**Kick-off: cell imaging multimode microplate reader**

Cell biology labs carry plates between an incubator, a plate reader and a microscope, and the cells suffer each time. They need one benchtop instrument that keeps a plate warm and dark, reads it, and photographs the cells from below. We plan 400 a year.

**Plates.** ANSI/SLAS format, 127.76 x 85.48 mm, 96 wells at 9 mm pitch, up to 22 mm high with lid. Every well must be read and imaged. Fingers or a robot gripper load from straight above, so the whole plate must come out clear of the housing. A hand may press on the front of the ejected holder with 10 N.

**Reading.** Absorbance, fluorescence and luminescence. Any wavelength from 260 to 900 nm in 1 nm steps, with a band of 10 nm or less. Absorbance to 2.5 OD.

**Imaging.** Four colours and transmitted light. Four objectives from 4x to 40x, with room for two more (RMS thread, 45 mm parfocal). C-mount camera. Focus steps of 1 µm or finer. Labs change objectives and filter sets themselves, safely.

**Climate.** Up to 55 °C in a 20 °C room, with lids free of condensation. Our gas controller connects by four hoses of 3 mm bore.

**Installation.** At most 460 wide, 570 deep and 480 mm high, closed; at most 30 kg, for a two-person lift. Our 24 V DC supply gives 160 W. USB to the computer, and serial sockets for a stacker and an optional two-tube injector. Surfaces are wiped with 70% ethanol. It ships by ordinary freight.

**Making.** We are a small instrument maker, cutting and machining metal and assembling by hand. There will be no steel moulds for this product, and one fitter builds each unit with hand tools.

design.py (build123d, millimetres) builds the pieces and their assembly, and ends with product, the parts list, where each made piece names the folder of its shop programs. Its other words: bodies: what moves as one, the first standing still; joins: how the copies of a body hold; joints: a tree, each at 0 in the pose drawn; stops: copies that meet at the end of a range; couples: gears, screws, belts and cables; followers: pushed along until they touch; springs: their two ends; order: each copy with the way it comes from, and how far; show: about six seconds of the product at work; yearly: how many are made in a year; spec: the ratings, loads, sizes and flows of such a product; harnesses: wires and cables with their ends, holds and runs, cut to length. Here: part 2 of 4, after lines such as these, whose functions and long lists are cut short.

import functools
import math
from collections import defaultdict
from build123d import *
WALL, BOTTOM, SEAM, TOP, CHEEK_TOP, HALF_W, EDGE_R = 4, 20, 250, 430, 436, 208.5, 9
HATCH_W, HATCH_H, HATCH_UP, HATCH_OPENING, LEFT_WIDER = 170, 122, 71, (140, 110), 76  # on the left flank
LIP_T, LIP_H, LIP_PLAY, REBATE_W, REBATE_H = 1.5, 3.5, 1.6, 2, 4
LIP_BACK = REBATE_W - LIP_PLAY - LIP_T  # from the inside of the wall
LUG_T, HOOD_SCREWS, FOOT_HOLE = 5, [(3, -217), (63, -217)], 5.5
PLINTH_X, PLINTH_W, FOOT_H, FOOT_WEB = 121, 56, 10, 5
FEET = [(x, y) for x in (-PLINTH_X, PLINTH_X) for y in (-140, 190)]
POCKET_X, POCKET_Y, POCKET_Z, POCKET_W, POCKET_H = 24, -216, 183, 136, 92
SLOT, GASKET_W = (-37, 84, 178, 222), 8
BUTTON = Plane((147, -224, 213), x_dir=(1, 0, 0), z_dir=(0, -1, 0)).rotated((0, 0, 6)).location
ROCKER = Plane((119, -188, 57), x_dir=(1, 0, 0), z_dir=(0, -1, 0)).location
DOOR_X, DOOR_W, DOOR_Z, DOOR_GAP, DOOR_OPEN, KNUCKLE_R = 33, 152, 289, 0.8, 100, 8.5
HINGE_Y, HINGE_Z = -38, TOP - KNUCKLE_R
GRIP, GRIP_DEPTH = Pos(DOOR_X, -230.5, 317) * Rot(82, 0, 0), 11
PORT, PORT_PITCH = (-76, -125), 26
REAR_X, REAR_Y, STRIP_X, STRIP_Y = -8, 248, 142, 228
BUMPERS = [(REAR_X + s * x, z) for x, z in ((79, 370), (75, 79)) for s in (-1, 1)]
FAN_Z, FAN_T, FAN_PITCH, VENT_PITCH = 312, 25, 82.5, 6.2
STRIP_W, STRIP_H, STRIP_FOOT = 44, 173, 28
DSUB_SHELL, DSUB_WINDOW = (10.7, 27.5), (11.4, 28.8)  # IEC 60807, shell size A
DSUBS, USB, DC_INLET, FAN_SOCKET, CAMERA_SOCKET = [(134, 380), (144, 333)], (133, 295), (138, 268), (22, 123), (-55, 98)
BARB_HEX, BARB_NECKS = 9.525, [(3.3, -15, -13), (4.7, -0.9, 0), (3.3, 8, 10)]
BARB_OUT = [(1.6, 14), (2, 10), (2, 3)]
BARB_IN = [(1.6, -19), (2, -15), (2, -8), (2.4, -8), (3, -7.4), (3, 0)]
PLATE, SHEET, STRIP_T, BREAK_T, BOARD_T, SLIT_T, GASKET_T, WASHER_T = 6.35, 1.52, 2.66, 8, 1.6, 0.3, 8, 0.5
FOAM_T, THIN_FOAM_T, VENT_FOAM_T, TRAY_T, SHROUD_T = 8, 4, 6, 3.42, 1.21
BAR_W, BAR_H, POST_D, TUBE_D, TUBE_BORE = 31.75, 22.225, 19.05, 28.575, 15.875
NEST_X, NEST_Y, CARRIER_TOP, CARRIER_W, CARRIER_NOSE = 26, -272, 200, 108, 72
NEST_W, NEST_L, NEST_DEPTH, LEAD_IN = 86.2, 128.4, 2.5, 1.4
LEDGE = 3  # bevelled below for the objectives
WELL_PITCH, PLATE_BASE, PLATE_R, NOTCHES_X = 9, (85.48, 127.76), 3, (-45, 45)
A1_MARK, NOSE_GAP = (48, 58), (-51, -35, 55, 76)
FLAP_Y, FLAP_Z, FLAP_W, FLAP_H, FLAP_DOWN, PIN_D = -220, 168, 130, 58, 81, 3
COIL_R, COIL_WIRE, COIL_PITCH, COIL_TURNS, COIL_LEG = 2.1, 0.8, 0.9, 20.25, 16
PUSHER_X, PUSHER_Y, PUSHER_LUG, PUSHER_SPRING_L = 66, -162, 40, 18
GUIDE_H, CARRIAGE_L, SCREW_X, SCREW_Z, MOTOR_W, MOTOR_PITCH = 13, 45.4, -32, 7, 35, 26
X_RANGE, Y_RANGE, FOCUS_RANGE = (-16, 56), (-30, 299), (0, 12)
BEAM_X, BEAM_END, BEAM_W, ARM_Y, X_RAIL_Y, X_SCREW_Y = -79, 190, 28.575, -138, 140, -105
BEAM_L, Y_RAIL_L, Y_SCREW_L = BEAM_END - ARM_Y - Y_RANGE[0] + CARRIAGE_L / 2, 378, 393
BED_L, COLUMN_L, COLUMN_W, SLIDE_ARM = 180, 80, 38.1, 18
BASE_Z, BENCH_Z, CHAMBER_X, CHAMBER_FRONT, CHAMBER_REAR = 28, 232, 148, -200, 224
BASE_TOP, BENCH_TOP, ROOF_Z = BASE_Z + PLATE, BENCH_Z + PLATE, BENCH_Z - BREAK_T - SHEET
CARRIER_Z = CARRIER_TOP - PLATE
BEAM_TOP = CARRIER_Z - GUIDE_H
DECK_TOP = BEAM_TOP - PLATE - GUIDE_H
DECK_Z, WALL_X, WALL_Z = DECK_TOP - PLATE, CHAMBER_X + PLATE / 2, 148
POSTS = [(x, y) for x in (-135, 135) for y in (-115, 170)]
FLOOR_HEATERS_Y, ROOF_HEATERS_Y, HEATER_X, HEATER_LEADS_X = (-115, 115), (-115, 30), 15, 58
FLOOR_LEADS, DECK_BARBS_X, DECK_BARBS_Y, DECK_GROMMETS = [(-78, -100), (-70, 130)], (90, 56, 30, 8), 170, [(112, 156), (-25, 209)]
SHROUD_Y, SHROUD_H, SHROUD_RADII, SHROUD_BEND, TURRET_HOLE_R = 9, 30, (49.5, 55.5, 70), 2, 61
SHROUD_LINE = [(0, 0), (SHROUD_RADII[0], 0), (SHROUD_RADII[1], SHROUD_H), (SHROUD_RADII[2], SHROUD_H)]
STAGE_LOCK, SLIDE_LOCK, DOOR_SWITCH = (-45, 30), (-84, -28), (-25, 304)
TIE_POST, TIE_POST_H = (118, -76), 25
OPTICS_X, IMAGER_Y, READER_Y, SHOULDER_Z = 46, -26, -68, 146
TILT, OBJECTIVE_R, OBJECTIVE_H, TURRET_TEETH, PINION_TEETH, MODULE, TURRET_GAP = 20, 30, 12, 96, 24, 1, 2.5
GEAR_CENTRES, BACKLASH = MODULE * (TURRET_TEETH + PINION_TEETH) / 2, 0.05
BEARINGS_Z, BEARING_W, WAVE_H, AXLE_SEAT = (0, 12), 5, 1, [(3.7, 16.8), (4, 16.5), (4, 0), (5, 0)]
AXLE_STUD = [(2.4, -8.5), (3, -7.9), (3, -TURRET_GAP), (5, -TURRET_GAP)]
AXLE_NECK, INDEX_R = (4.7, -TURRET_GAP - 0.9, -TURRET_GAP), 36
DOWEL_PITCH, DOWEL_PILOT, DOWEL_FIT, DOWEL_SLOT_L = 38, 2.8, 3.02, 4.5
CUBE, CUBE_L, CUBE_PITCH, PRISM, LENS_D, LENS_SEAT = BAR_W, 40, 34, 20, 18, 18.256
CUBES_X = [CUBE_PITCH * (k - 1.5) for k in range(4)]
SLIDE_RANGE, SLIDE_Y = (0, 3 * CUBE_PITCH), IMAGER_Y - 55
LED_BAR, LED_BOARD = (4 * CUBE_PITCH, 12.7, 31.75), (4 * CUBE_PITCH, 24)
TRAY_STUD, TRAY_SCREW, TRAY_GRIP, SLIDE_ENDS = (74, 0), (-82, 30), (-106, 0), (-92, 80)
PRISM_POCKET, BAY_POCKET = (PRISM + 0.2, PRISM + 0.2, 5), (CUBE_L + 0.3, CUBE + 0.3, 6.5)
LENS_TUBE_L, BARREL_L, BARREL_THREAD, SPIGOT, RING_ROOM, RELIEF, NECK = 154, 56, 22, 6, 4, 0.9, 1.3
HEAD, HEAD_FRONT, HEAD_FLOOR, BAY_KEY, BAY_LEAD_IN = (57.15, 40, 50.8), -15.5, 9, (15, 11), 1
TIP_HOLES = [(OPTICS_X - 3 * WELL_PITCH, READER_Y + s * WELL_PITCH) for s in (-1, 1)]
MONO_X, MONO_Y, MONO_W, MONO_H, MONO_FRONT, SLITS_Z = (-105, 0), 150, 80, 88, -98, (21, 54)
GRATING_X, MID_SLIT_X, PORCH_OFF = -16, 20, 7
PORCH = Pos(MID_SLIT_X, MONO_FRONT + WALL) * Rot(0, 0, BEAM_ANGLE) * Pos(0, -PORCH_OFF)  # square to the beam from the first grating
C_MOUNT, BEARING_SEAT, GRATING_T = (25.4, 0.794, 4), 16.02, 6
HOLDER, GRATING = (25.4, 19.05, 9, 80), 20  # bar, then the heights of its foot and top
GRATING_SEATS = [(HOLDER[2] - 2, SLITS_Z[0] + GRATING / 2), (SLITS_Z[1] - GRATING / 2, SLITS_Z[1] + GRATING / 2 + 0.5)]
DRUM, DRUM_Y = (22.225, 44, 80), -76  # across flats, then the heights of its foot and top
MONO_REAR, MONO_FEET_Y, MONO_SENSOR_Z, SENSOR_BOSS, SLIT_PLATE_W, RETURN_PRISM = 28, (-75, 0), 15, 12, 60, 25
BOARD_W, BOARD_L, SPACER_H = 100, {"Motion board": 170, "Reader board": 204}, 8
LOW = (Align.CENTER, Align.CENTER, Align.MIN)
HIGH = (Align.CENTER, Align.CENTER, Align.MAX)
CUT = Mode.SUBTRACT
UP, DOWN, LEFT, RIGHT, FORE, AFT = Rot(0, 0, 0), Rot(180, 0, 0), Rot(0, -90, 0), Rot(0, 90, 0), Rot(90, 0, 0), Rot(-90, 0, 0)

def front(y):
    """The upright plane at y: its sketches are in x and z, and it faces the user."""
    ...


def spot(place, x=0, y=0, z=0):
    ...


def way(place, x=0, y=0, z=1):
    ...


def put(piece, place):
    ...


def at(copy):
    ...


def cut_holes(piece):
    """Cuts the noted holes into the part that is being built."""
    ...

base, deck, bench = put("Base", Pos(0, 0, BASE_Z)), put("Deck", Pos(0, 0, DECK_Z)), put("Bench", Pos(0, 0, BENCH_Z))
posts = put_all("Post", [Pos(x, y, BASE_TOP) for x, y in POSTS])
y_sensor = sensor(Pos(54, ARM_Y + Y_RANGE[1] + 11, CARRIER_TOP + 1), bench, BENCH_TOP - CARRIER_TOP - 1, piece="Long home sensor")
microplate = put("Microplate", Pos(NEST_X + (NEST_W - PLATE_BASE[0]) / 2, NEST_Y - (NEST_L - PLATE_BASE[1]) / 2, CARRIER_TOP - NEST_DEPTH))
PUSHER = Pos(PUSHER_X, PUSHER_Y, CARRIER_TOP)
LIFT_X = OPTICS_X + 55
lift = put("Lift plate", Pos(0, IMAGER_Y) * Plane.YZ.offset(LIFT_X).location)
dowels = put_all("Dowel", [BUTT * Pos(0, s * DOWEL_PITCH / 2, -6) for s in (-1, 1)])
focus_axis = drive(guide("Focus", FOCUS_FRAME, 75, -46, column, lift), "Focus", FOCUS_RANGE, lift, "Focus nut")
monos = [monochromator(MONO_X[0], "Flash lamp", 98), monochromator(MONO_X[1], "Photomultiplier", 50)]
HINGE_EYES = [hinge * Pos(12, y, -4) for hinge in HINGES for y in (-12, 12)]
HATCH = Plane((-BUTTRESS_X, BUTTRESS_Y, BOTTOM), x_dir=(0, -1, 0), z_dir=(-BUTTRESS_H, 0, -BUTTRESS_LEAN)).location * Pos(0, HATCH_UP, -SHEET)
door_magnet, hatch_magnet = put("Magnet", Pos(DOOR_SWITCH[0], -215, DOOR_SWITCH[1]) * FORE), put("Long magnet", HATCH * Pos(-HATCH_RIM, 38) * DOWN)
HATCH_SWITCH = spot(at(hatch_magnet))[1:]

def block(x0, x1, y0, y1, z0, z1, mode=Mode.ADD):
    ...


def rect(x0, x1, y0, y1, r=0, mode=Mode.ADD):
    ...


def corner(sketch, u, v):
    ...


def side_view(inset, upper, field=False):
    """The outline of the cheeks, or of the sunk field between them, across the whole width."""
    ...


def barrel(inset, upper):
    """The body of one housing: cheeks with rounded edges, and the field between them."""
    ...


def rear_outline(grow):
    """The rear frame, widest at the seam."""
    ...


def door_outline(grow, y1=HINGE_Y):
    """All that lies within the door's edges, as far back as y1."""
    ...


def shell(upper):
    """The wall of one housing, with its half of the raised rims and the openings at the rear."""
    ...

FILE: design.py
def lip_outline(grow):
    """The housings lap at the seam: a lip of the lower wall rises into a rebate of the upper, with play for the shrinkage of both"""
    with BuildPart() as part:
        add(barrel(WALL, False))
        split(bisect_by=Plane.XY.offset(SEAM), keep=Keep.BOTTOM)
    inside = part.faces().sort_by(Axis.Z)[-1].outer_wire()
    return Face(inside.offset_2d(grow).fix_degenerate_edges(0.001))


def make_upper_housing():
    lean = math.radians(DOOR_OPEN - 90)
    door_stop = HINGE_Y + KNUCKLE_R * (1 + math.sin(lean)) / math.cos(lean)
    with BuildPart() as ledge:
        add(side_view(WALL - 1, True, True) & door_outline(5, HINGE_Y - 14))
        add([side_view(2 * WALL, True, True), door_outline(-6)], mode=CUT)
    with BuildPart() as part:
        add(shell(True))
        add(ledge.part)
        add(door_outline(DOOR_GAP, door_stop) - side_view(WALL, True, True), mode=CUT)
        extrude(lip_outline(REBATE_W), REBATE_H, dir=(0, 0, 1), mode=CUT)
        # Bosses for the hinges, and lugs for the screws behind the door
        with Locations(*HINGE_EYES):
            Cylinder(6.5, 11, align=LOW)
        for x, y in HOOD_SCREWS:
            block(x - 8, x + 8, y - 11, y + 6.5, SEAM, SEAM + LUG_T)
            block(x - 8, x + 8, y - 15.5, y - 8, SEAM + REBATE_H, DOOR_Z - 2)
        with BuildSketch(Plane.XY.offset(TOP)):
            with Locations(PORT):
                SlotCenterToCenter(PORT_PITCH, 26)
        extrude(amount=-1.5, mode=CUT)
        cut_holes("Upper housing")
    return part.part


def make_lower_housing():
    with BuildPart() as part:
        add(shell(False))
        rim = Sketch(part.faces().filter_by(Plane.XY).group_by(Axis.Z)[-1])
        extrude(rim & (lip_outline(LIP_BACK + LIP_T) - lip_outline(LIP_BACK)), LIP_H, dir=(0, 0, 1))
        with BuildSketch(Plane.XY.offset(BOTTOM)):
            for x in (-PLINTH_X, PLINTH_X):
                rect(x - PLINTH_W / 2, x + PLINTH_W / 2, -192.5, -120, 6)
                rect(x - PLINTH_W / 2, x + PLINTH_W / 2, 155, 227.5, 6)
        extrude(amount=FOOT_H - BOTTOM, taper=10)
        with Locations(*[(x, y, BOTTOM + 1) for x, y in FEET]):
            Cylinder(10, BASE_Z - BOTTOM - 1, align=LOW)
        # Pockets for the carrier's slot, the eject button and the rocker
        with BuildSketch(front(POCKET_Y)):
            with Locations((POCKET_X, POCKET_Z)):
                RectangleRounded(POCKET_W, POCKET_H, 4)
        extrude(amount=35, taper=-10, mode=CUT)
        with BuildSketch(BUTTON * Pos(-35, 0)):
            SlotCenterToCenter(70, 22)
        extrude(amount=16, taper=-18, mode=CUT)
        with BuildSketch(ROCKER):
            RectangleRounded(30, 21, 2)
        extrude(amount=30, taper=-13, mode=CUT)
        with BuildSketch(front(CHAMBER_FRONT)):
            rect(*SLOT, 5)
        extrude(amount=20, mode=CUT)
        with Locations(ROCKER):
            Box(22.2, 13.2, 10, mode=CUT)
        with BuildSketch(HATCH):
            RectangleRounded(HATCH_W + 1, HATCH_H + 1, 6.5)
        extrude(amount=WALL, mode=CUT)
        with BuildSketch(HATCH):
            RectangleRounded(*HATCH_OPENING, 6)
        extrude(amount=-20, mode=CUT)
        cut_holes("Lower housing")
    return part.part


def make_side_hatch():
    with BuildPart() as part:
        with BuildSketch():
            RectangleRounded(HATCH_W, HATCH_H, 6)
        extrude(amount=SHEET)
        cut_holes("Side hatch")
    return part.part


def make_door():
    with BuildPart() as scoop:
        with BuildSketch(GRIP * Pos(0, 0, -GRIP_DEPTH)):
            SlotOverall(125, 24)
        extrude(amount=2 * GRIP_DEPTH, taper=-10)
        fillet(scoop.faces().sort_by(Axis.Y)[-1].edges(), 6)
    with BuildPart() as part:
        add(side_view(0, True, True) & door_outline(0))
        add(side_view(WALL - 0.3, True, True), mode=CUT)
        with BuildSketch(GRIP * Pos(0, 0, -2)):
            SlotOverall(136, 35)
        extrude(amount=-GRIP_DEPTH - 1.5)
        with Locations(Pos(DOOR_X, HINGE_Y, HINGE_Z) * RIGHT):
            Cylinder(KNUCKLE_R, DOOR_W)
        # The wall thickens toward the knuckle
        with BuildSketch(Plane.YZ.offset(DOOR_X)):
            Polygon((HINGE_Y, TOP - 7), (HINGE_Y, TOP - 3), (HINGE_Y - 130, TOP - 3), align=None)
        extrude(amount=DOOR_W / 2 - 8, both=True)
        # The boss of the magnet, and pads on which the shut door rests
        with Locations(at(door_magnet)):
            Cylinder(5.5, 15, align=LOW)
        add(scoop.part, mode=CUT)
        with Locations(*[(DOOR_X + s * (DOOR_W / 2 - 3), -160, TOP - WALL) for s in (-1, 1)]):
            Box(4, 16, 1, align=LOW)
        cut_holes("Door")
    return part.part


def make_injector_port():
    """The way in for the tubes of the injector, an option that is not fitted."""
    with BuildPart() as part:
        with BuildSketch():
            SlotCenterToCenter(PORT_PITCH, 23)
        extrude(amount=2.5)
        fillet(part.edges().group_by(Axis.Z)[-1], 1.2)
        with GridLocations(PORT_PITCH, 0, 2, 1):
            Cylinder(6, 8, align=HIGH)
            Hole(4)
    return part.part


def make_flap():
    """Drawn shut, about its pin; the carrier's left rail pushes on the fin. Its raised field enters the slot and traps light."""
    half, back, fin = FLAP_W / 2, POCKET_Y - FLAP_Y, CARRIER_Z - FLAP_Z
    with BuildPart() as part:
        with BuildSketch(front(back)):
            rect(-half, half, 4.5, FLAP_H, 4)
        extrude(amount=back)
        with BuildSketch(front(back)):
            rect(SLOT[0] - POCKET_X + 1, SLOT[1] - POCKET_X - 1, SLOT[2] - FLAP_Z + 1, SLOT[3] - FLAP_Z - 1, 4)
        extrude(amount=-2)
        for side in (-1, 1):
            block(side * (half - 18.3), side * (half - 6.3), 0, 3.5, 0, 6)
            with Locations(Pos(side * (half - 12.3), 0, 0) * RIGHT):
                Cylinder(3.6, 12)
                Cylinder(PIN_D / 2 + 0.15, 12, mode=CUT)
        with BuildSketch(Plane.YZ.offset(NEST_X - CARRIER_W / 2 + 3 - POCKET_X)):
            Polygon((back - 1, 20), (fin - 2, 28), (fin - 2, 32), (back - 1, 40), align=None)
            with Locations((fin - 2, 30)):
                Circle(2)
        extrude(amount=2, both=True)
        block(-10.5, 10.5, 0, COIL_R + COIL_WIRE / 2, 0, COIL_LEG + 2, CUT)
    return part.part


def make_flap_hinge():
    half, back = FLAP_W / 2, POCKET_Y - FLAP_Y
    with BuildPart() as part:
        with BuildSketch(front(back)):
            rect(-half, half, -24, -5, 3)
        extrude(amount=back)
        for side in (-1, 1):
            block(side * (half - 6), side * half, 0, back, -9, 0)
            with Locations(Pos(side * (half - 3), 0, 0) * RIGHT):
                Cylinder(3.8, 6)
                Cylinder(PIN_D / 2 + 0.13, 6, mode=CUT)
        block(-10.5, 10.5, 0, COIL_R + COIL_WIRE / 2, -COIL_LEG - 2, 0, CUT)
        cut_holes("Flap hinge")
    return part.part


def make_flap_pin():
    with BuildPart() as part:
        Cylinder(PIN_D / 2, FLAP_W)
    return part.part


def make_flap_spring():
    width = COIL_TURNS * COIL_PITCH
    with BuildPart() as part:
        with Locations(RIGHT):
            Cylinder(COIL_R + COIL_WIRE / 2 + 0.02, width + COIL_WIRE + 0.04)
            Hole(COIL_R - COIL_WIRE / 2 - 0.02)
        with Locations(Pos(-width / 2, COIL_R, 0) * DOWN, Pos(width / 2, 0, COIL_R) * FORE):
            Cylinder(COIL_WIRE / 2, COIL_LEG, align=LOW)
    return part.part


def make_slot_gasket():
    x0, x1, z0, z1 = SLOT
    with BuildPart() as part:
        with BuildSketch():
            rect(x0 - GASKET_W, x1 + GASKET_W, z0 - GASKET_W, z1 + GASKET_W, 8)
            rect(*SLOT, 5, CUT)
        extrude(amount=GASKET_T)
    return part.part


# ---------------------------------------------------------------- rear panels

def make_rear_frame():
    with BuildPart() as part:
        with BuildSketch():
            add(rear_outline(0))
            rect(REAR_X - 50, REAR_X + 50, FAN_Z - 50, FAN_Z + 50, 4, CUT)
            rect(REAR_X - 77, REAR_X + 77, 162, 219, 3, CUT)
            rect(REAR_X - 66, REAR_X + 66, 146, 170, 3, CUT)
            rect(2, 72, 80, 138, 5, CUT)
            rect(-66, -14, 76, 138, 4, CUT)
            with Locations(BUMPERS[3]):
                Circle(20)
            add(rear_outline(0), mode=Mode.INTERSECT)
        extrude(amount=PLATE)
        cut_holes("Rear frame")
    return part.part


def make_fan_panel():
    with BuildPart() as part:
        with BuildSketch():
            add(rear_outline(-4))
            rect(-120, 120, 0, 143, mode=CUT)
            with Locations(*[(x + math.copysign(10, x), z + 10) for x, z in BUMPERS[:2]]):
                RectangleRounded(50, 50, 14, mode=CUT)
            for k in range(-7, 8):
                with Locations((REAR_X + k * VENT_PITCH, FAN_Z)):
                    SlotOverall(round(2 * math.sqrt(44 ** 2 - (k * VENT_PITCH) ** 2)), 3, rotation=90, mode=CUT)
            for k in range(-12, 13):
                length = 68 if abs(k) < 11 else 52
                with Locations((REAR_X + k * VENT_PITCH, 216 - length / 2)):
                    SlotOverall(length, 3, rotation=90, mode=CUT)
        extrude(amount=SHEET)
        cut_holes("Fan panel")
    return part.part


def make_vent_pad():
    """Black open-cell foam behind the intake: air passes, light and dust don't"""
    with BuildPart() as part:
        with BuildSketch():
            rect(REAR_X - 76, REAR_X + 76, 163, 218)
            rect(REAR_X - 65, REAR_X + 65, 147, 170)
        extrude(amount=VENT_FOAM_T)
    return part.part


def make_small_vent_pad():
    with BuildPart() as part:
        with BuildSketch():
            rect(-48, -16, 86, 137)
            rect(-64, -16, 118, 137)
        extrude(amount=VENT_FOAM_T)
    return part.part


def make_gas_panel():
    with BuildPart() as part:
        with BuildSketch():
            rect(-2, 76, 69, 146, 3)
            rect(56, 90, 60, 90, 5, CUT)
        extrude(amount=SHEET)
        cut_holes("Gas panel")
    return part.part


def make_camera_panel():
    with BuildPart() as part:
        with BuildSketch():
            rect(-78, -3, 68, 140, 5)
            rect(-100, -68, 50, 94, 12, CUT)
            rect(-42, -30, 90, 116, 2, CUT)
            with Locations(CAMERA_SOCKET):
                RectangleRounded(5.5, 15.5, 0.5, mode=CUT)
            with Locations((-41, 129)), GridLocations(VENT_PITCH, 0, 7, 1):
                SlotOverall(13, 3, rotation=90, mode=CUT)
        extrude(amount=SHEET)
        cut_holes("Camera panel")
    return part.part


def make_connector_strip():
    """An angle: the upright carries the sockets, the foot stands on the bench."""
    t = STRIP_T
    with BuildPart() as part:
        with BuildSketch(Plane.YZ) as sketch:
            Polygon((0, 0), (STRIP_H, 0), (STRIP_H, t), (t, t), (t, STRIP_FOOT), (0, STRIP_FOOT), align=None)
            fillet(corner(sketch, t, t), t)
            fillet(corner(sketch, 0, 0), 2 * t)
        extrude(amount=STRIP_W / 2, both=True)
        with BuildSketch():
            add(strip_windows())
        extrude(amount=t, mode=CUT)
        cut_holes("Connector strip")
    return part.part


def strip_windows():
    with BuildSketch() as sketch:
        for (x, z), w, h in ((DSUBS[0], *DSUB_WINDOW), (DSUBS[1], *DSUB_WINDOW), (USB, 12.6, 12), ((149, 385), 5, 38)):
            with Locations((x - STRIP_X, z - BENCH_TOP)):
                RectangleRounded(w, h, 1)
    return sketch.sketch


def make_gas_barb():
    """A bulkhead nipple, M6, with a barb for hose of 3 to 3.2 bore at each end."""
    with BuildPart() as part:
        with BuildSketch(Plane.XZ):
            Polygon((1, BARB_IN[0][1]), *BARB_IN, *BARB_OUT[::-1], (1, BARB_OUT[0][1]), align=None)
        revolve(axis=Axis.Z)
        with BuildSketch():
            RegularPolygon(BARB_HEX / 2, 6, major_radius=False)
            Circle(1, mode=CUT)
        extrude(amount=BARB_OUT[-1][1])
        necks(*BARB_NECKS)
    return part.part


# ---------------------------------------------------------------- chassis and chamber

def make_base():
    with BuildPart() as part:
        with BuildSketch():
            rect(-150, 150, -180, 212, 10)
        extrude(amount=PLATE)
        cut_holes("Base")
    return part.part


def make_post():
    length = DECK_Z - BASE_TOP
    with BuildPart() as part:
        Cylinder(POST_D / 2, length, align=LOW)
        with Locations(Pos(0, 0, length), DOWN):
            Cylinder(1.65, 15, align=HIGH, mode=CUT)
            Cylinder(2, 12, align=HIGH, mode=CUT)
    return part.part


def make_deck():
    """The chamber's floor."""
    with BuildPart() as part:
        with BuildSketch():
            rect(-CHAMBER_X, CHAMBER_X, CHAMBER_FRONT, CHAMBER_REAR)
            rect(-CHAMBER_X - 5, -CHAMBER_X + 3, X_SCREW_Y - 19, X_SCREW_Y + 19, 2, CUT)
            with Locations((OPTICS_X, SHROUD_Y)):
                Circle(TURRET_HOLE_R, mode=CUT)
        extrude(amount=PLATE)
        cut_holes("Deck")
    return part.part


def shroud_line():
    with BuildLine() as line:
        Polyline(*SHROUD_LINE)
        for point, radius in zip(SHROUD_LINE[1:3], (SHROUD_BEND, SHROUD_BEND + SHROUD_T)):
            fillet(corner(line, *point), radius)
    return line.wire()


def make_shroud():
    """A spun dome that shuts the chamber over the turret against gas, light and spills; only the working objective and its neighbours' tips pass."""
    with BuildPart() as part:
        with BuildSketch(Plane.XZ):
            add(Face(shroud_line().offset_2d(SHROUD_T, side=Side.RIGHT)))
        revolve(axis=Axis.Z)
        cut_holes("Shroud")
    return part.part


def make_left_wall():
    with BuildPart() as part:
        with BuildSketch():
            rect(CHAMBER_FRONT, CHAMBER_REAR, WALL_Z, ROOF_Z)
            rect(HATCH_SWITCH[0] - 9, HATCH_SWITCH[0] + 9, HATCH_SWITCH[1] - 9, DECK_Z, 4)
        extrude(amount=PLATE)
        cut_holes("Left wall")
    return part.part


def make_right_wall():
    with BuildPart() as part:
        block(CHAMBER_FRONT, CHAMBER_REAR, WALL_Z, ROOF_Z, 0, PLATE)
        cut_holes("Right wall")
    return part.part


def make_front_wall():
    with BuildPart() as part:
        with BuildSketch():
            rect(-WALL_X - 5, WALL_X + 5, WALL_Z, BENCH_TOP, 2)
            rect(DOOR_SWITCH[0] - 12, DOOR_SWITCH[0] + 12, BENCH_Z, DOOR_SWITCH[1] + 10, 4)
            rect(-36, 72, 180, ROOF_Z, 1, CUT)
            rect(60, 83, 180, CARRIER_TOP + 2, 1, CUT)
        extrude(amount=SHEET)
        cut_holes("Front wall")
    return part.part


def make_rear_wall():
    with BuildPart() as part:
        with BuildSketch():
            rect(-WALL_X - 5, WALL_X + 5, DECK_Z - 1, BENCH_TOP - 1, 2)
        extrude(amount=SHEET)
        cut_holes("Rear wall")
    return part.part


def make_roof():
    with BuildPart() as part:
        with BuildSketch():
            rect(-WALL_X - 6, WALL_X + 6, CHAMBER_FRONT + 0.3, CHAMBER_REAR - 0.3, 2)
        extrude(amount=SHEET)
        cut_holes("Roof")
    return part.part


def make_thermal_break():
    with BuildPart() as part:
        with BuildSketch():
            rect(-6, 6, CHAMBER_FRONT + 0.5, CHAMBER_REAR - 0.5, 1)
        extrude(amount=BREAK_T)
        cut_holes("Thermal break")
    return part.part


def make_bench():
    with BuildPart() as part:
        with BuildSketch():
            rect(-172, 172, CHAMBER_FRONT + 0.3, CHAMBER_REAR - 0.3, 6)
        extrude(amount=PLATE)
        cut_holes("Bench")
    return part.part


def punch(*holes):
    """Round holes in the sketch that is being built: (diameter, places)."""
    for d, places in holes:
        with Locations(*places):
            Circle(d / 2, mode=CUT)


def make_floor_lagging():
    with BuildPart() as part:
        with BuildSketch():
            rect(-CHAMBER_X, CHAMBER_X, CHAMBER_FRONT, CHAMBER_REAR)
            rect(DECK_BARBS_X[-1] - 7, DECK_BARBS_X[0] + 7, DECK_BARBS_Y - 7, DECK_BARBS_Y + 7, mode=CUT)
            with Locations(*[(x + math.copysign(5, x), y) for x, y in POSTS]):
                Rectangle(30, 20, mode=CUT)
            with Locations(tuple(spot(at(focus_axis["motor"]))[:2])):
                Rectangle(MOTOR_W + 4, MOTOR_W + 4, mode=CUT)
            punch((136, [(OPTICS_X, SHROUD_Y + 9)]), (19, [(OPTICS_X, READER_Y)]), (22, [STAGE_LOCK]), (11, [*DECK_GROMMETS, *FLOOR_LEADS, TIE_POST]))
        extrude(amount=FOAM_T)
    return part.part


def make_roof_lagging():
    """It fills the gap under the bench, and closes round the lenses against light."""
    with BuildPart() as part:
        with BuildSketch():
            rect(6 - WALL_X, WALL_X - 6, CHAMBER_FRONT, CHAMBER_REAR)
            punch((18, [(OPTICS_X, READER_Y), (OPTICS_X, IMAGER_Y)]), (10, [(HEATER_LEADS_X, y) for y in ROOF_HEATERS_Y]),
                  (8, [*TIP_HOLES, tuple(spot(at(y_sensor[0]))[:2])]))
        extrude(amount=BREAK_T)
    return part.part


def make_left_lagging():
    with BuildPart() as part:
        with BuildSketch():
            rect(CHAMBER_FRONT, CHAMBER_REAR, WALL_Z, ROOF_Z)
            rect(X_SCREW_Y - 19, X_SCREW_Y + 19, WALL_Z, DECK_TOP + SCREW_Z + 19, mode=CUT)
            rect(BEAM_END + 10, CHAMBER_REAR, BEAM_TOP + SCREW_Z - 9, BEAM_TOP + SCREW_Z + 9, mode=CUT)
        extrude(amount=FOAM_T)
    return part.part


def make_right_lagging():
    with BuildPart() as part:
        block(CHAMBER_FRONT, CHAMBER_REAR, WALL_Z, ROOF_Z, 0, FOAM_T)
    return part.part


def make_front_lagging():
    with BuildPart() as part:
        with BuildSketch():
            rect(-WALL_X + 4, WALL_X - 4, WALL_Z, BENCH_Z)
            rect(SLOT[0] - GASKET_W, SLOT[1] + GASKET_W, SLOT[2] - GASKET_W, BENCH_Z, mode=CUT)
        extrude(amount=THIN_FOAM_T)
    return part.part


def make_rear_lagging():
    with BuildPart() as part:
        block(-WALL_X + 4, WALL_X - 4, DECK_Z, BENCH_Z - 1, 0, THIN_FOAM_T)
    return part.part


# ---------------------------------------------------------------- stage

def make_beam():
    with BuildPart() as part:
        block(-BEAM_W / 2, BEAM_W / 2, -BEAM_L, 0, 0, PLATE)
        cut_holes("Beam")
    return part.part


def motor_plate(piece):
    """A plate on the end of a bed, round the lead screw."""
    with BuildPart() as part:
        with BuildSketch():
            rect(SCREW_X - 18, 14, -11, SCREW_Z + 18, 3)
        extrude(amount=PLATE)
        cut_holes(piece)
    return part.part


def make_motor_plate():
    return motor_plate("Motor plate")


def make_slide_motor_plate():
    return motor_plate("Slide motor plate")


def make_screw_steady():
    """It bears the free end of the long screw; its low side passes under the flap's fin."""
    with BuildPart() as part:
        with BuildSketch():
            rect(SCREW_X - 10, SCREW_X + 10, -11, SCREW_Z + 10, 3)
            rect(SCREW_X, 14, -11, 12, 3)
        extrude(amount=PLATE)
        cut_holes("Screw steady")
    return part.part


def ledge_outline(grow=0):
    with BuildSketch() as sketch:
        RectangleRounded(NEST_W - 2 * (LEDGE - grow), NEST_L - 4 - 2 * (LEDGE - grow), 4 + grow)
    return sketch.sketch


def carrier_sketches():
    """Outline, window with the gripper's gaps, nest with relieved corners, and the spring's pocket."""
    arm, half = ARM_Y - NEST_Y, CARRIER_W / 2
    with BuildSketch() as outline:
        rect(-half, half, -CARRIER_NOSE, arm + 16, 2)
        rect(BEAM_X + SCREW_X - 17 - NEST_X, 0, arm - 16, arm + 16, 2)
        fillet(corner(outline, -half, arm - 16), 8)
    with BuildSketch() as window:
        add(ledge_outline())
        RectangleRounded(CARRIER_W - 12, 84, 4)
    with BuildSketch() as nest:
        Rectangle(NEST_W, NEST_L)
        with GridLocations(NEST_W - 2, NEST_L - 2, 2, 2):
            Circle(2.5)
        rect(*NOSE_GAP, 3.25)
    with BuildSketch() as pocket:
        x, y = PUSHER_X - PUSHER_LUG - NEST_X, PUSHER_Y - NEST_Y
        rect(x - 2.3, x + 2.3, y - 3.5, y + 2 + PUSHER_SPRING_L)
        with Locations((x, y + 0.3 + PUSHER_SPRING_L), (x, y - 1.8)):
            SlotOverall(8, 3.4)
    return outline.sketch, window.sketch, nest.sketch, pocket.sketch


def make_carrier():
    outline, window, nest, pocket = carrier_sketches()
    with BuildPart() as part:
        extrude(outline, PLATE)
        for sketch, depth in ((window, PLATE), (nest, NEST_DEPTH), (pocket, 4.5)):
            extrude(Pos(0, 0, PLATE) * sketch, -depth, mode=CUT)
        with BuildSketch(Plane.XY.offset(PLATE)):
            RectangleRounded(NEST_W + 2 * LEAD_IN, NEST_L + 2 * LEAD_IN, 1.4 + LEAD_IN)
        extrude(amount=-LEAD_IN, taper=45, mode=CUT)
        extrude(ledge_outline(LEDGE), LEDGE, taper=45, mode=CUT)
        with Locations(*[(x, -CARRIER_NOSE) for x in NOTCHES_X]):
            Cylinder(2.5, 2.5, align=LOW, mode=CUT)
        with Locations((*A1_MARK, PLATE)):
            Cone(0, 1, 1, align=HIGH, mode=CUT)
        cut_holes("Carrier")
    return part.part


def make_pusher():
    """A lever: its slanted nose drives the plate into the far corner, its tail meets the front wall and lets the plate go"""
    nose = PUSHER.inverse() * at(microplate) * Pos(PLATE_R - PLATE_BASE[0] / 2, PLATE_BASE[1] / 2 - PLATE_R, NEST_DEPTH) * Rot(0, 0, 45) * Pos(0, PLATE_R)
    (x, y, _), tail = nose.position, CHAMBER_FRONT - Y_RANGE[0] - 8 - PUSHER_Y
    with BuildPart() as part:
        with BuildSketch(Plane.XY.offset(0.1)):
            Circle(6)
            rect(-113, 0, -5, 5, 2)
            rect(-PUSHER_LUG - 5, -PUSHER_LUG + 5, 0, PUSHER_SPRING_L + 4, 2)
            rect(x - 7, x + 0.5, y + 0.5, 0, 1)
            rect(-113, -107, tail, 0, 2.9)
            Circle(2.2, mode=CUT)
        extrude(amount=3.6)
        with Locations(nose):
            block(-3.5, 3.5, 0, 3, -2, 3.7)
        block(-PUSHER_LUG - 1.7, -PUSHER_LUG + 1.7, -2, 2, -4.2, 1)
    return part.part


def make_pusher_spring():
    with BuildPart() as part:
        Cylinder(2, PUSHER_SPRING_L, align=LOW)
        Hole(1.5)
    return part.part


# ---------------------------------------------------------------- microscope and reader

def gear(teeth):
    """Involute teeth of 20 degrees, one of them on +x."""
    pitch = MODULE * teeth / 2
    base, root, tip = pitch * math.cos(math.radians(20)), pitch - 1.25 * MODULE, pitch + MODULE

    def involute(r):
        angle = math.acos(min(base / r, 1))
        return math.tan(angle) - angle

    def point(k, r, side):
        angle = 2 * math.pi * k / teeth + side * ((math.pi * MODULE / 2 - BACKLASH) / (2 * pitch) + involute(pitch) - involute(r))
        return r * math.cos(angle), r * math.sin(angle)

    start = max(base, root)
    with BuildSketch() as sketch:
        with BuildLine():
            for k in range(teeth):
                for side in (-1, 1):
                    ThreePointArc(*(point(k, r, side) for r in (start, pitch, tip)))
                    if start > root:
                        Line(point(k, root, side), point(k, start, side))
                Line(point(k, tip, -1), point(k, tip, 1))
                Line(point(k, root, 1), point(k + 1, root, -1))
        make_face()
    return sketch.sketch


def turret_height(r):
    return OBJECTIVE_H + 1.2 + (OBJECTIVE_R - r) * math.tan(math.radians(TILT))


def make_turret():
    """A cone on a leaning axis, so that the idle objectives stand clear below the plate."""
    rim = MODULE * (TURRET_TEETH / 2 + 2)
    with BuildPart() as part:
        with BuildSketch(Plane.XZ):
            Polygon((7, 0), (rim, 0), (rim, turret_height(rim)), (14, turret_height(14)), (7, turret_height(14)), align=None)
        revolve(axis=Axis.Z)
        discs((BEARING_SEAT, 0, BEARING_W), (BEARING_SEAT, BEARINGS_Z[1] - WAVE_H, 20), mode=CUT)
        extrude(gear(TURRET_TEETH), 20, dir=(0, 0, 1), mode=Mode.INTERSECT)
        cut_holes("Turret")
    return part.part


def make_pinion():
    with BuildPart() as part:
        extrude(gear(PINION_TEETH), 5, dir=(0, 0, 1))
        Cylinder(7, 12, align=LOW)
        Hole(2.51)
        cut_holes("Pinion")
    return part.part


def make_turret_axle():
    with BuildPart() as part:
        with BuildSketch(Plane.XZ):
            Polygon((0, AXLE_STUD[0][1]), *AXLE_STUD, *AXLE_SEAT[::-1], (0, AXLE_SEAT[0][1]), align=None)
        revolve(axis=Axis.Z)
        necks(AXLE_NECK)
        with Locations((0, 0, AXLE_SEAT[0][1])):
            Cylinder(1.65, 10, align=HIGH, mode=CUT)
            Cylinder(2, 7, align=HIGH, mode=CUT)
    return part.part


def make_turret_plate():
    with BuildPart() as part:
        with BuildSketch() as sketch:
            rect(-20, LIFT_X - OPTICS_X, -10, GEAR_CENTRES + 20)
            fillet(sketch.vertices().group_by(Axis.X)[0], 3)
        extrude(amount=PLATE)
        cut_holes("Turret plate")
    return part.part


def dowel_slot():
    """The first dowel stands in a reamed hole, the second in this slot, which points at the first."""
    x, y, _ = spot(at(lift).inverse() * at(dowels[1]))
    with BuildSketch() as sketch:
        with Locations((x, y)):
            SlotOverall(DOWEL_SLOT_L, DOWEL_FIT, rotation=-TILT)
    return sketch.sketch


def make_lift_plate():
    with BuildPart() as part:
        with BuildSketch() as sketch:
            Polygon((28, 106), (90, 52), (165, 52), (165, 85), (100, 85), (78, 107), (28, 125), align=None)
            fillet(sketch.vertices(), 4)
            add(dowel_slot(), mode=CUT)
        extrude(amount=PLATE)
        cut_holes("Lift plate")
    return part.part


def rail_bed(piece, width, length):
    with BuildPart() as part:
        block(-BAR_W / 2, width - BAR_W / 2, -length, 0, -BAR_H, 0)
        cut_holes(piece)
    return part.part


def make_focus_column():
    return rail_bed("Focus column", COLUMN_W, COLUMN_L)


def make_slide_bed():
    return rail_bed("Slide bed", BAR_W, BED_L)


def make_cube_slide():
    with BuildPart() as part:
        with BuildSketch():
            rect(*SLIDE_ENDS, -36, CUBE_L / 2 + 1, 2)
            rect(SLIDE_ENDS[0], TRAY_SCREW[0] + 10, 0, TRAY_SCREW[1] + 8, 2)
            rect(-SLIDE_ARM, SLIDE_ARM, SLIDE_Y + SCREW_X - 37 - IMAGER_Y, 0, 3)
            punch((16, [(x, 0) for x in CUBES_X]))
        extrude(amount=PLATE)
        cut_holes("Cube slide")
    return part.part


def make_cube_tray():
    with BuildPart() as part:
        with BuildSketch():
            rect(SLIDE_ENDS[0] + 22, SLIDE_ENDS[1], -CUBE_L / 2, CUBE_L / 2 + 1, 2)
            rect(TRAY_GRIP[0] - 15, 0, -15, 15, 12)
            rect(SLIDE_ENDS[0], TRAY_SCREW[0] + 6, 0, TRAY_SCREW[1] + 8, 2)
            punch((16, [(x, 0) for x in CUBES_X]), (20, [TRAY_GRIP]))
            with Locations(TRAY_STUD, TRAY_SCREW):
                Polygon((-2, -2.1), (3, -2.1), (7, -4.5), (7, 4.5), (3, 2.1), (-2, 2.1), align=None, mode=CUT)
        extrude(amount=TRAY_T)
        cut_holes("Cube tray")
    return part.part


def square_pocket(width, height, relief):
    """A pocket whose corners are drilled out, so that it takes a sharp-edged block."""
    with BuildSketch() as sketch:
        Rectangle(width, height)
        with Locations(*relief_centres(width, height, relief)):
            Circle(relief / 2)
    return sketch.sketch


def relief_centres(width, height, relief):
    return [(x * (width / 2 - 0.32 * relief), y * (height / 2 - 0.32 * relief)) for x, y in ((-1, -1), (1, -1), (1, 1), (-1, 1))]


def cube_body(piece, lead_in=0):
    with BuildPart() as part:
        Box(CUBE, CUBE_L, CUBE, align=LOW)
        if lead_in:
            chamfer(part.faces().sort_by(Axis.X)[-1].edges(), lead_in)
        with BuildSketch(Plane.XY.offset(CUBE)):
            add(square_pocket(*PRISM_POCKET))
        extrude(amount=-(CUBE + PRISM) / 2, mode=CUT)
        cut_holes(piece)
    return part.part


def make_filter_cube():
    return cube_body("Filter cube")


def make_reader_cube():
    return cube_body("Reader cube", BAY_LEAD_IN)


def make_cube_cover():
    """It laps over the mouth of the bay, against light."""
    with BuildPart() as part:
        with BuildSketch():
            RectangleRounded(CUBE_L + 16, CUBE + 16, 3)
        extrude(amount=SHEET)
        cut_holes("Cube cover")
    return part.part


def make_mirror_block():
    return cube_body("Mirror block")


def make_led_bar():
    with BuildPart() as part:
        Box(*LED_BAR, align=LOW)
        cut_holes("LED bar")
    return part.part


def lens_tube_of(foot, length, thread, spigot):
    """A tube with a threaded spigot at each end, and a lens seat in the lower one."""
    with BuildPart() as part:
        discs((TUBE_D, 0, length), (BARREL_THREAD - NECK, -RELIEF, 0), (BARREL_THREAD, -foot, -RELIEF),
              (thread - NECK, length, length + RELIEF), (thread, length + RELIEF, length + spigot))
        rims = part.edges().filter_by(GeomType.CIRCLE).sort_by(Axis.Z)
        chamfer([rims[0], rims[-1]], 0.5)
        Hole(TUBE_BORE / 2)
        with Locations((0, 0, -foot)):
            Cylinder(LENS_D / 2 + 0.05, 4, align=LOW, mode=CUT)
    return part.part


def make_lens_tube():
    return lens_tube_of(SPIGOT + RING_ROOM, LENS_TUBE_L, *C_MOUNT[::2])  # C-mount male


def make_lens_barrel():
    return lens_tube_of(SPIGOT, BARREL_L, BARREL_THREAD, SPIGOT + RING_ROOM)


def make_read_head():
    with BuildPart() as part:
        block(-HEAD[0] / 2, HEAD[0] / 2, HEAD_FRONT, HEAD_FRONT + HEAD[1], 0, HEAD[2])
        with BuildSketch(front(CUBE / 2)):
            with Locations((0, HEAD_FLOOR + BAY_POCKET[1] / 2)):
                add(square_pocket(*BAY_POCKET))
        extrude(amount=HEAD[1], mode=CUT)
        with BuildSketch(front(HEAD_FRONT)):
            with Locations((0, HEAD_FLOOR + BAY_POCKET[1] / 2)):
                RectangleRounded(BAY_POCKET[0] + 2 * BAY_LEAD_IN, BAY_POCKET[1] + 2 * BAY_LEAD_IN, 1.5 + BAY_LEAD_IN)
        extrude(amount=-BAY_LEAD_IN, taper=45, mode=CUT)
        cut_holes("Read head")
    return part.part


def make_monochromator_case():
    """A light-tight hood, closed by the bench, with a porch for the return prism."""
    half = MONO_W / 2
    with BuildPart() as part:
        with BuildSketch():
            for y in MONO_FEET_Y:
                rect(-half - 11, half + 11, y - 8, y + 8, 4)
        extrude(amount=WALL)
        block(GRATING_X - 8, GRATING_X + 8, MONO_REAR - 1, MONO_REAR + SENSOR_BOSS, 0, MONO_SENSOR_Z + 8)
        for inset, mode in ((0, Mode.ADD), (WALL, CUT)):
            with BuildSketch():
                rect(-half + inset, half - inset, MONO_FRONT + inset, MONO_REAR - inset, 6 - inset)
                with Locations(PORCH):
                    rect(-13 + inset, 13 - inset, -30 + inset, 0 if inset else PORCH_OFF + 3)
            extrude(amount=MONO_H - inset, mode=mode)
        with Locations(PORCH):
            block(-5.5, 5.5, 0, PORCH_OFF + 3, 0, SLITS_Z[1] + 8, CUT)
            block(-10, 10, -12, 0, sum(SLITS_Z) / 2 + RETURN_PRISM, MONO_H - 2)
        # Ribs under which the baffle lies, and cheeks that place the slit plate
        for side in (-1, 1):
            for y in (-52, -28):
                block(side * (half - 12), side * (half - 2), y - 2, y + 2, 38, MONO_H - 2)
            block(side * (SLIT_PLATE_W / 2 + 0.1), side * (half - 3), MONO_FRONT + 3, MONO_FRONT + WALL + 1.2, 0, MONO_H - 2)
        cut_holes("Monochromator case")
    return part.part


def make_grating_holder():
    """Recessed, so that the gratings' faces lie on the motor's axis; the web between them squares their grooves."""
    width, depth, bottom, top = HOLDER
    with BuildPart() as part:
        block(-width / 2, width / 2, -GRATING_T, depth - GRATING_T, bottom, top)
        for z0, z1 in GRATING_SEATS:
            block(-width, width, -GRATING_T, GRATING_T, z0, z1, CUT)
        cut_holes("Grating holder")
    return part.part


def make_filter_drum():
    flats, bottom, top = DRUM
    with BuildPart() as part:
        with BuildSketch(Plane.XY.offset(bottom)):
            RegularPolygon(flats / 2, 6, major_radius=False)
        extrude(amount=top - bottom)
        cut_holes("Filter drum")
    return part.part


def make_slit_plate():
    with BuildPart() as part:
        with BuildSketch():
            rect(-SLIT_PLATE_W / 2, SLIT_PLATE_W / 2, 1, 66, 2)
            with Locations(*[(x, SLITS_Z[0]) for x in (GRATING_X, MID_SLIT_X)]):
                Rectangle(1, 5, mode=CUT)  # a fixed band of 8 nm, without slit wheels
            with Locations(*[(x, SLITS_Z[1]) for x in (GRATING_X, MID_SLIT_X)]):
                Rectangle(12, 15, mode=CUT)
        extrude(amount=SLIT_T)
    return part.part


def make_baffle():
    with BuildPart() as part:
        with BuildSketch():
            rect(-MONO_W / 2 + WALL + 0.5, MONO_W / 2 - WALL - 0.5, MONO_FRONT + WALL + 1.5, -20, 2)
        extrude(amount=SHEET)
    return part.part


def bare_board(piece, width, length):
    with BuildPart() as part:
        Box(width, length, BOARD_T, align=LOW)
        cut_holes(piece)
    return part.part


def make_motion_board():
    return bare_board("Motion board", BOARD_W, BOARD_L["Motion board"])


def make_reader_board():
    return bare_board("Reader board", BOARD_W, BOARD_L["Reader board"])


def make_led_board():
    return bare_board("LED board", *LED_BOARD)

# ---------------------------------------------------------------- bought parts

def discs(*steps, mode=Mode.ADD):
    """Cylinders along z in the part that is being built: (diameter, from, to)."""
    for d, z0, z1 in steps:
        with Locations((0, 0, z0)):
            Cylinder(d / 2, z1 - z0, align=LOW, mode=mode)


def round_part(*steps, bores=()):
    with BuildPart() as part:
        discs(*steps)
        discs(*bores, mode=CUT)
    return part.part


def necks(*grooves):
    """Turned grooves in the part that is being built: (diameter, from, to)."""
    add([round_part((2 * d, z0, z1), bores=[(d, z0, z1)]) for d, z0, z1 in grooves], mode=CUT)


def make_grommet(d):
    return round_part((d, -PLATE, 0), (d + 2, 0, 1.5), (d + 2, -PLATE - 1.5, -PLATE), bores=[(d - 3, -10, 2)])


def hex_part(flats, height, bore, depth, stud=0):
    with BuildPart() as part:
        with BuildSketch():
            RegularPolygon(flats / 2, 6, major_radius=False)
        extrude(amount=height)
        discs((bore, height - depth, height), mode=CUT)
        if stud:
            discs((bore, -stud, 0))
    return part.part


def make_screw(d, length, cap=False):
    across, height, key = (5.5, 3, 2.5) if cap else (1.9 * d, 0.55 * d, d / 2 + 0.5)
    with BuildPart() as part:
        discs((across, 0, height), (d, -length, 0))
        fillet(part.edges().sort_by(Axis.Z)[-1], 0.3 if cap else 0.85 * height)
        with BuildSketch(Plane.XY.offset(height)):
            RegularPolygon(key / 2, 6, major_radius=False)
        extrude(amount=-0.6 * height, mode=CUT)
    return part.part


def make_rail(length):
    with BuildPart() as part:
        Box(12, length, 8, align=LOW)
        with Locations((-6, 0, 5.5), (6, 0, 5.5)):
            Box(2, length, 2, mode=CUT)
        with Locations((0, 0, 8)), GridLocations(0, 25, 1, length // 25):
            CounterBoreHole(1.75, 3, 4.5)
    return part.part


def make_carriage(piece):
    with BuildPart() as part:
        block(-13.5, 13.5, -CARRIAGE_L / 2, CARRIAGE_L / 2, 3, GUIDE_H)
        Box(12.06, CARRIAGE_L, 8.03, align=LOW, mode=CUT)
        with Locations((-6, 0, 5.5), (6, 0, 5.5)):
            Box(1.94, CARRIAGE_L, 1.94)
        cut_holes(piece)
    return part.part


def make_drive_nut(piece):
    with BuildPart() as part:
        Box(34, 20, 12)
        with Locations(FORE):
            Hole(4)
        cut_holes(piece)
    return part.part


def make_motor(piece, length=28, shaft=8):
    with BuildPart() as part:
        Box(MOTOR_W, MOTOR_W, length, align=HIGH)
        chamfer(part.edges().filter_by(Axis.Z), 3)
        discs((22, 0, 2))
        discs((shaft + 0.06, -16, 2), mode=CUT)
        cut_holes(piece)
    return part.part


def make_stepper_shaft():
    with BuildPart() as part:
        discs((5, -15.9, 22))
        block(-3, 3, -3, -2, 7, 22, CUT)
    return part.part


def make_objective(length):
    with BuildPart() as part:
        discs((20.32, -4.5, 0), (24, 0, length))  # RMS objective
        chamfer(part.edges().sort_by(Axis.Z)[-1], 8)
    return part.part


def make_lens():
    with BuildPart() as part:
        with BuildSketch(Plane.XZ):
            with BuildLine():
                Polyline((0, 0), (0, -4), (LENS_D / 2, -4), (LENS_D / 2, -1.5))
                TangentArc((0, 0), (LENS_D / 2, -1.5), tangent=(1, 0))
            make_face()
        revolve(axis=Axis.Z)
    return part.part


def make_prism(corners, width):
    with BuildPart() as part:
        with BuildSketch(Plane.YZ):
            Polygon(*corners, align=None)
        extrude(amount=width / 2, both=True)
    return part.part


def make_camera():
    with BuildPart() as part:
        Box(29, 29, 40, align=LOW)
        discs((25.4, 0, 5), (18, 5, 17.526), mode=CUT)  # C-mount female
    return part.part


def make_module(piece, width, length):
    """The flash lamp or the photomultiplier: a case with a window and a foot."""
    with BuildPart() as part:
        block(-width / 2, width / 2, -length, 0, 0, 2 * SLITS_Z[0])
        block(-width / 2, width / 2, -length - 10, 0, 0, WALL)
        with Locations(Pos(0, 0, SLITS_Z[0]) * FORE):
            Cylinder(5, 3, align=LOW, mode=CUT)
        cut_holes(piece)
    return part.part


def make_fan():
    with BuildPart() as part:
        with BuildSketch():
            RectangleRounded(92, 92, 5)
            Circle(44, mode=CUT)
            Circle(17)
        extrude(amount=-FAN_T)
        with PolarLocations(30.5, 7), Locations(Pos(0, 0, -12.5) * Rot(40, 0, 0)):
            Box(29, 18, 1.2)
        cut_holes("Fan")
    return part.part


def make_mixing_fan():
    with BuildPart() as part:
        Box(40, 40, 10, align=LOW)
        discs((26, 2, 10), mode=CUT)
        block(-20, 0, -10, 10, 2, 8, CUT)
        discs((14, 0, 9))
        cut_holes("Mixing fan")
    return part.part


def make_round_socket():
    with BuildPart() as part:
        discs((14, -14, 0), (20, -3, 0), (16, 0, 11))
        discs((12.5, 3, 11), mode=CUT)
        with PolarLocations(3.2, 4, 45):
            Cylinder(0.7, 9, align=LOW)
    return part.part


def make_dsub(piece, rows):
    """D-sub, shell size A."""
    with BuildPart() as part:
        Box(*DSUB_SHELL, 8, align=HIGH)
        fillet(part.edges().filter_by(Axis.Z), 2)
        with BuildSketch():
            RectangleRounded(12.5, 39.2, 1.5)
        extrude(amount=1)
        with BuildSketch() as shroud:
            Trapezoid(25.5, 8, 80, rotation=90)
            fillet(shroud.vertices(), 2)
        extrude(amount=7)
        for k, count in enumerate(rows):
            with Locations((2.2 * (k - (len(rows) - 1) / 2), 0, 7)), GridLocations(0, 21 / max(rows), 1, count):
                Hole(0.5, 4)
        cut_holes(piece)
    return part.part


def make_usb_socket():
    with BuildPart() as part:
        block(-6, 6, -5.6, 5.6, -14, STRIP_T + 0.5)
        fillet(part.edges().filter_by(Axis.Z), 1)
        block(-4, 4, -63, 0, -7, 0)
        block(-4.2, 4.2, -3.9, 3.9, -6, 5, CUT)
        block(-2.8, 2.8, -1.6, 1.6, -6, 2)
        cut_holes("USB socket")
    return part.part


def make_camera_socket():
    with BuildPart() as part:
        Box(10, 32, 14, align=HIGH)
        Box(5, 15, 2, align=LOW)
        block(-1, 1, -6.2, 6.2, -4, 2, CUT)
        cut_holes("Camera socket")
    return part.part


def make_power_switch():
    with BuildPart() as part:
        Box(22, 13, 14, align=HIGH)
        Box(25, 16, 2, align=LOW)
        block(-11.6, 11.6, -3, 3, -4, -2.05)
        block(-9.7, 9.7, -5.1, 5.1, -6, 2, CUT)
        with Locations(FORE):
            Cylinder(1.05, 12.2, mode=CUT)
    return part.part


def make_power_rocker():
    with BuildPart() as part:
        with BuildSketch(Plane.XZ):
            Polygon((-8.5, -2), (8.5, -2), (8.5, 5.5), (0, 3.2), (-8.5, 2.5), align=None)
        extrude(amount=5, both=True)
        with Locations(FORE):
            Cylinder(1, 12)
    return part.part


def make_hinge_leaf():
    with BuildPart() as part:
        block(1.5, 6, -5, 5, -7, 3)
        block(1.5, 17, -17, 17, -7, -4)
        with Locations(Pos(-8, 0) * RIGHT):
            Cylinder(1.95, 20)
        cut_holes("Hinge leaf")
    return part.part


def make_hinge_barrel():
    with BuildPart() as part:
        with Locations(LEFT):
            Cylinder(4, 20, align=LOW)
            Cylinder(1.95, 18, align=LOW, mode=CUT)
    return part.part


def make_microplate():
    """SBS plate, 96 wells."""
    with BuildPart() as part:
        for width, length, height in ((*PLATE_BASE, 2.41), (81.5, 123.5, 14.35)):
            with BuildSketch():
                RectangleRounded(width, length, 3)
            extrude(amount=height)
        Box(79, 121, 2.3, align=LOW, mode=CUT)
        with Locations((0, 0, 3.5)), GridLocations(WELL_PITCH, WELL_PITCH, 8, 12):
            Cylinder(3.4, 11, align=LOW, mode=CUT)
    return part.part


def make_buffer(d, height):
    with BuildPart() as part:
        Cone(d / 2, 0.38 * d, height, align=LOW)
        fillet(part.edges().sort_by(Axis.Z)[-1], 2.5)
        discs((4.2, 0, height), (8.2, FOOT_WEB, height), mode=CUT)
    return part.part


def make_jack_post():
    with BuildPart() as part:
        add(hex_part(4.8, 5, 2.845, 3.5))  # 4-40 UNC
        discs((3, -5, 0))
    return part.part


def make_fuse_holder():
    with BuildPart() as part:
        Box(26, 14, 18, align=LOW)
        Box(10, 30, 3, align=LOW)
        cut_holes("Fuse holder")
    return part.part


def make_tie_post():
    with BuildPart() as part:
        discs((4, -6, 0), (9, 0, TIE_POST_H - 3))
        Box(4, 8, TIE_POST_H, align=LOW)
        block(-3, 3, -2, 2, TIE_POST_H - 3, TIE_POST_H - 1.2, CUT)
    return part.part


def make_tie_mount():
    with BuildPart() as part:
        Box(13, 13, 1, align=LOW)
        Box(4, 8, 4, align=LOW)
        block(-3, 3, -2, 2, 1, 2.8, CUT)
    return part.part


# ---------------------------------------------------------------- wiring

# The first half of a controller's sockets stand along its left edge, front to back, the rest along its right
SOCKETS = {
    "Motion board": {"LED": "leds", "EJECT": "switch", "X": "motor", "ZONE1": "heater", "XHOME": "sensor", "HATCH": "interlock", "ZONE2": "heater", "Y": "motor",
                     "SLIDE": "motor", "SHOME": "sensor", "TURRET": "motor", "INDEX": "sensor", "FHOME": "sensor", "FOCUS": "motor", "IN": "supply", "LINK": "link"},
    "Reader board": {"BRIGHT": "load", "FLASH": "flash", "PMT": "multiplier", "ZONE4": "heater", "EMDRUM": "motor",
                     "EM": "motor", "YHOME": "sensor", "EMHOME": "sensor", "EXHOME": "sensor", "FAN": "load",
                     "DOOR": "interlock", "DIODE": "diode", "REF": "diode", "ZONE3": "heater", "EXDRUM": "motor",
                     "EX": "motor", "LINK": "link", "INJECTOR": "port", "STACKER": "port", "USB": "usb"},
}
# The SAFE rails are dead while the board's cover is open, LEDs and these drives by the hatch
GUARDED = ("SLIDE", "TURRET", "FOCUS")
PINOUTS = {"motor": "_A1 _A2 _B1 _B2", "heater": "_24V _LOW _NTC GND", "load": "_24V _LOW", "leds": "SAFE_5V _K1 _K2 _K3 _K4",
           "sensor": "+5V _OUT GND", "diode": "_IN GND", "multiplier": "SAFE_5V _GAIN _IN GND", "switch": "_KEY GND", "interlock": "_KEY GND",
           "flash": "_24V _FIRE GND", "port": "_OUT _IN GND", "usb": "_VBUS _DM _DP GND", "supply": "+24V GND", "link": "+24V GND TX RX"}


def socket_nets(name, kind):
    return [name + net if net[0] == "_" else net for net in PINOUTS[kind].split()]


def socket_place(piece, slot):
    rows = len(SOCKETS[piece]) // 2
    side, k = divmod(slot - 1, rows)
    k -= (rows - 1) / 2
    return (2 * side - 1) * (BOARD_W / 2 - 7), 17 * k + math.copysign(6, k)


def socket(controller, name):
    """The end at a controller's socket, and its nets."""
    kinds = SOCKETS[controller["board"][:-2]]
    return {"board": controller["board"], "ref": f"J{list(kinds).index(name) + 1}", "keyed": "label"}, socket_nets(name, kinds[name])


def end(copy, point, out, by="lead", **more):
    """An end on a bought unit, given in the unit's own coordinates."""
    return {"on": copy, "by": by, "at": spot(at(copy), *point), "out": way(at(copy) * out), **more}


def tied_to(mount, height):
    """A cable tie; the bundle runs along the mount's y."""
    return {"tie": mount, "at": spot(at(mount), z=height + 2.5), "along": way(at(mount), 0, 1, 0)}


def tie(host, place, turn=0):
    """A tie on a self-adhesive mount."""
    mount = put("Tie mount", place * Rot(0, 0, turn))
    MOUNTS[host].append(mount)
    return tied_to(mount, 4)


def on_base(x, y, turn=0):
    return tie(base, Pos(x, y, BASE_TOP), turn)


def on_bench(x, y, turn=0):
    return tie(bench, Pos(x, y, BENCH_TOP), turn)


def on_post(k, z, x=0, y=0):
    """A tie round a post; the bundle runs up the side that x and y point to."""
    return {"tie": posts[k], "at": spot(at(posts[k]), 12.5 * x, 12.5 * y, z), "along": [0, 0, 1]}


def on_lift(y, z):
    return tie(lift, Pos(LIFT_X, y, z) * LEFT)


def on_case(y):
    return tie(monos[1]["case"], at(monos[1]["case"]) * Pos(20, y, MONO_H), 90)


def harness(name, ends, *runs, after="@ports", cover=None, **content):
    """A run lists ends by name, ties, free lengths, and points on the way."""
    holds = []
    for item in (item for run in runs for item in run):
        if isinstance(item, dict) and item not in holds:
            holds.append(item)
    runs = [[f"tie{holds.index(item)}" if item in holds else item for item in run] for run in runs]
    return {"name": name, "after": after, "ends": ends, "holds": {f"tie{k}": hold for k, hold in enumerate(holds)},
            "runs": [{"via": run, "cover": cover} for run in runs] if cover else runs, **content}
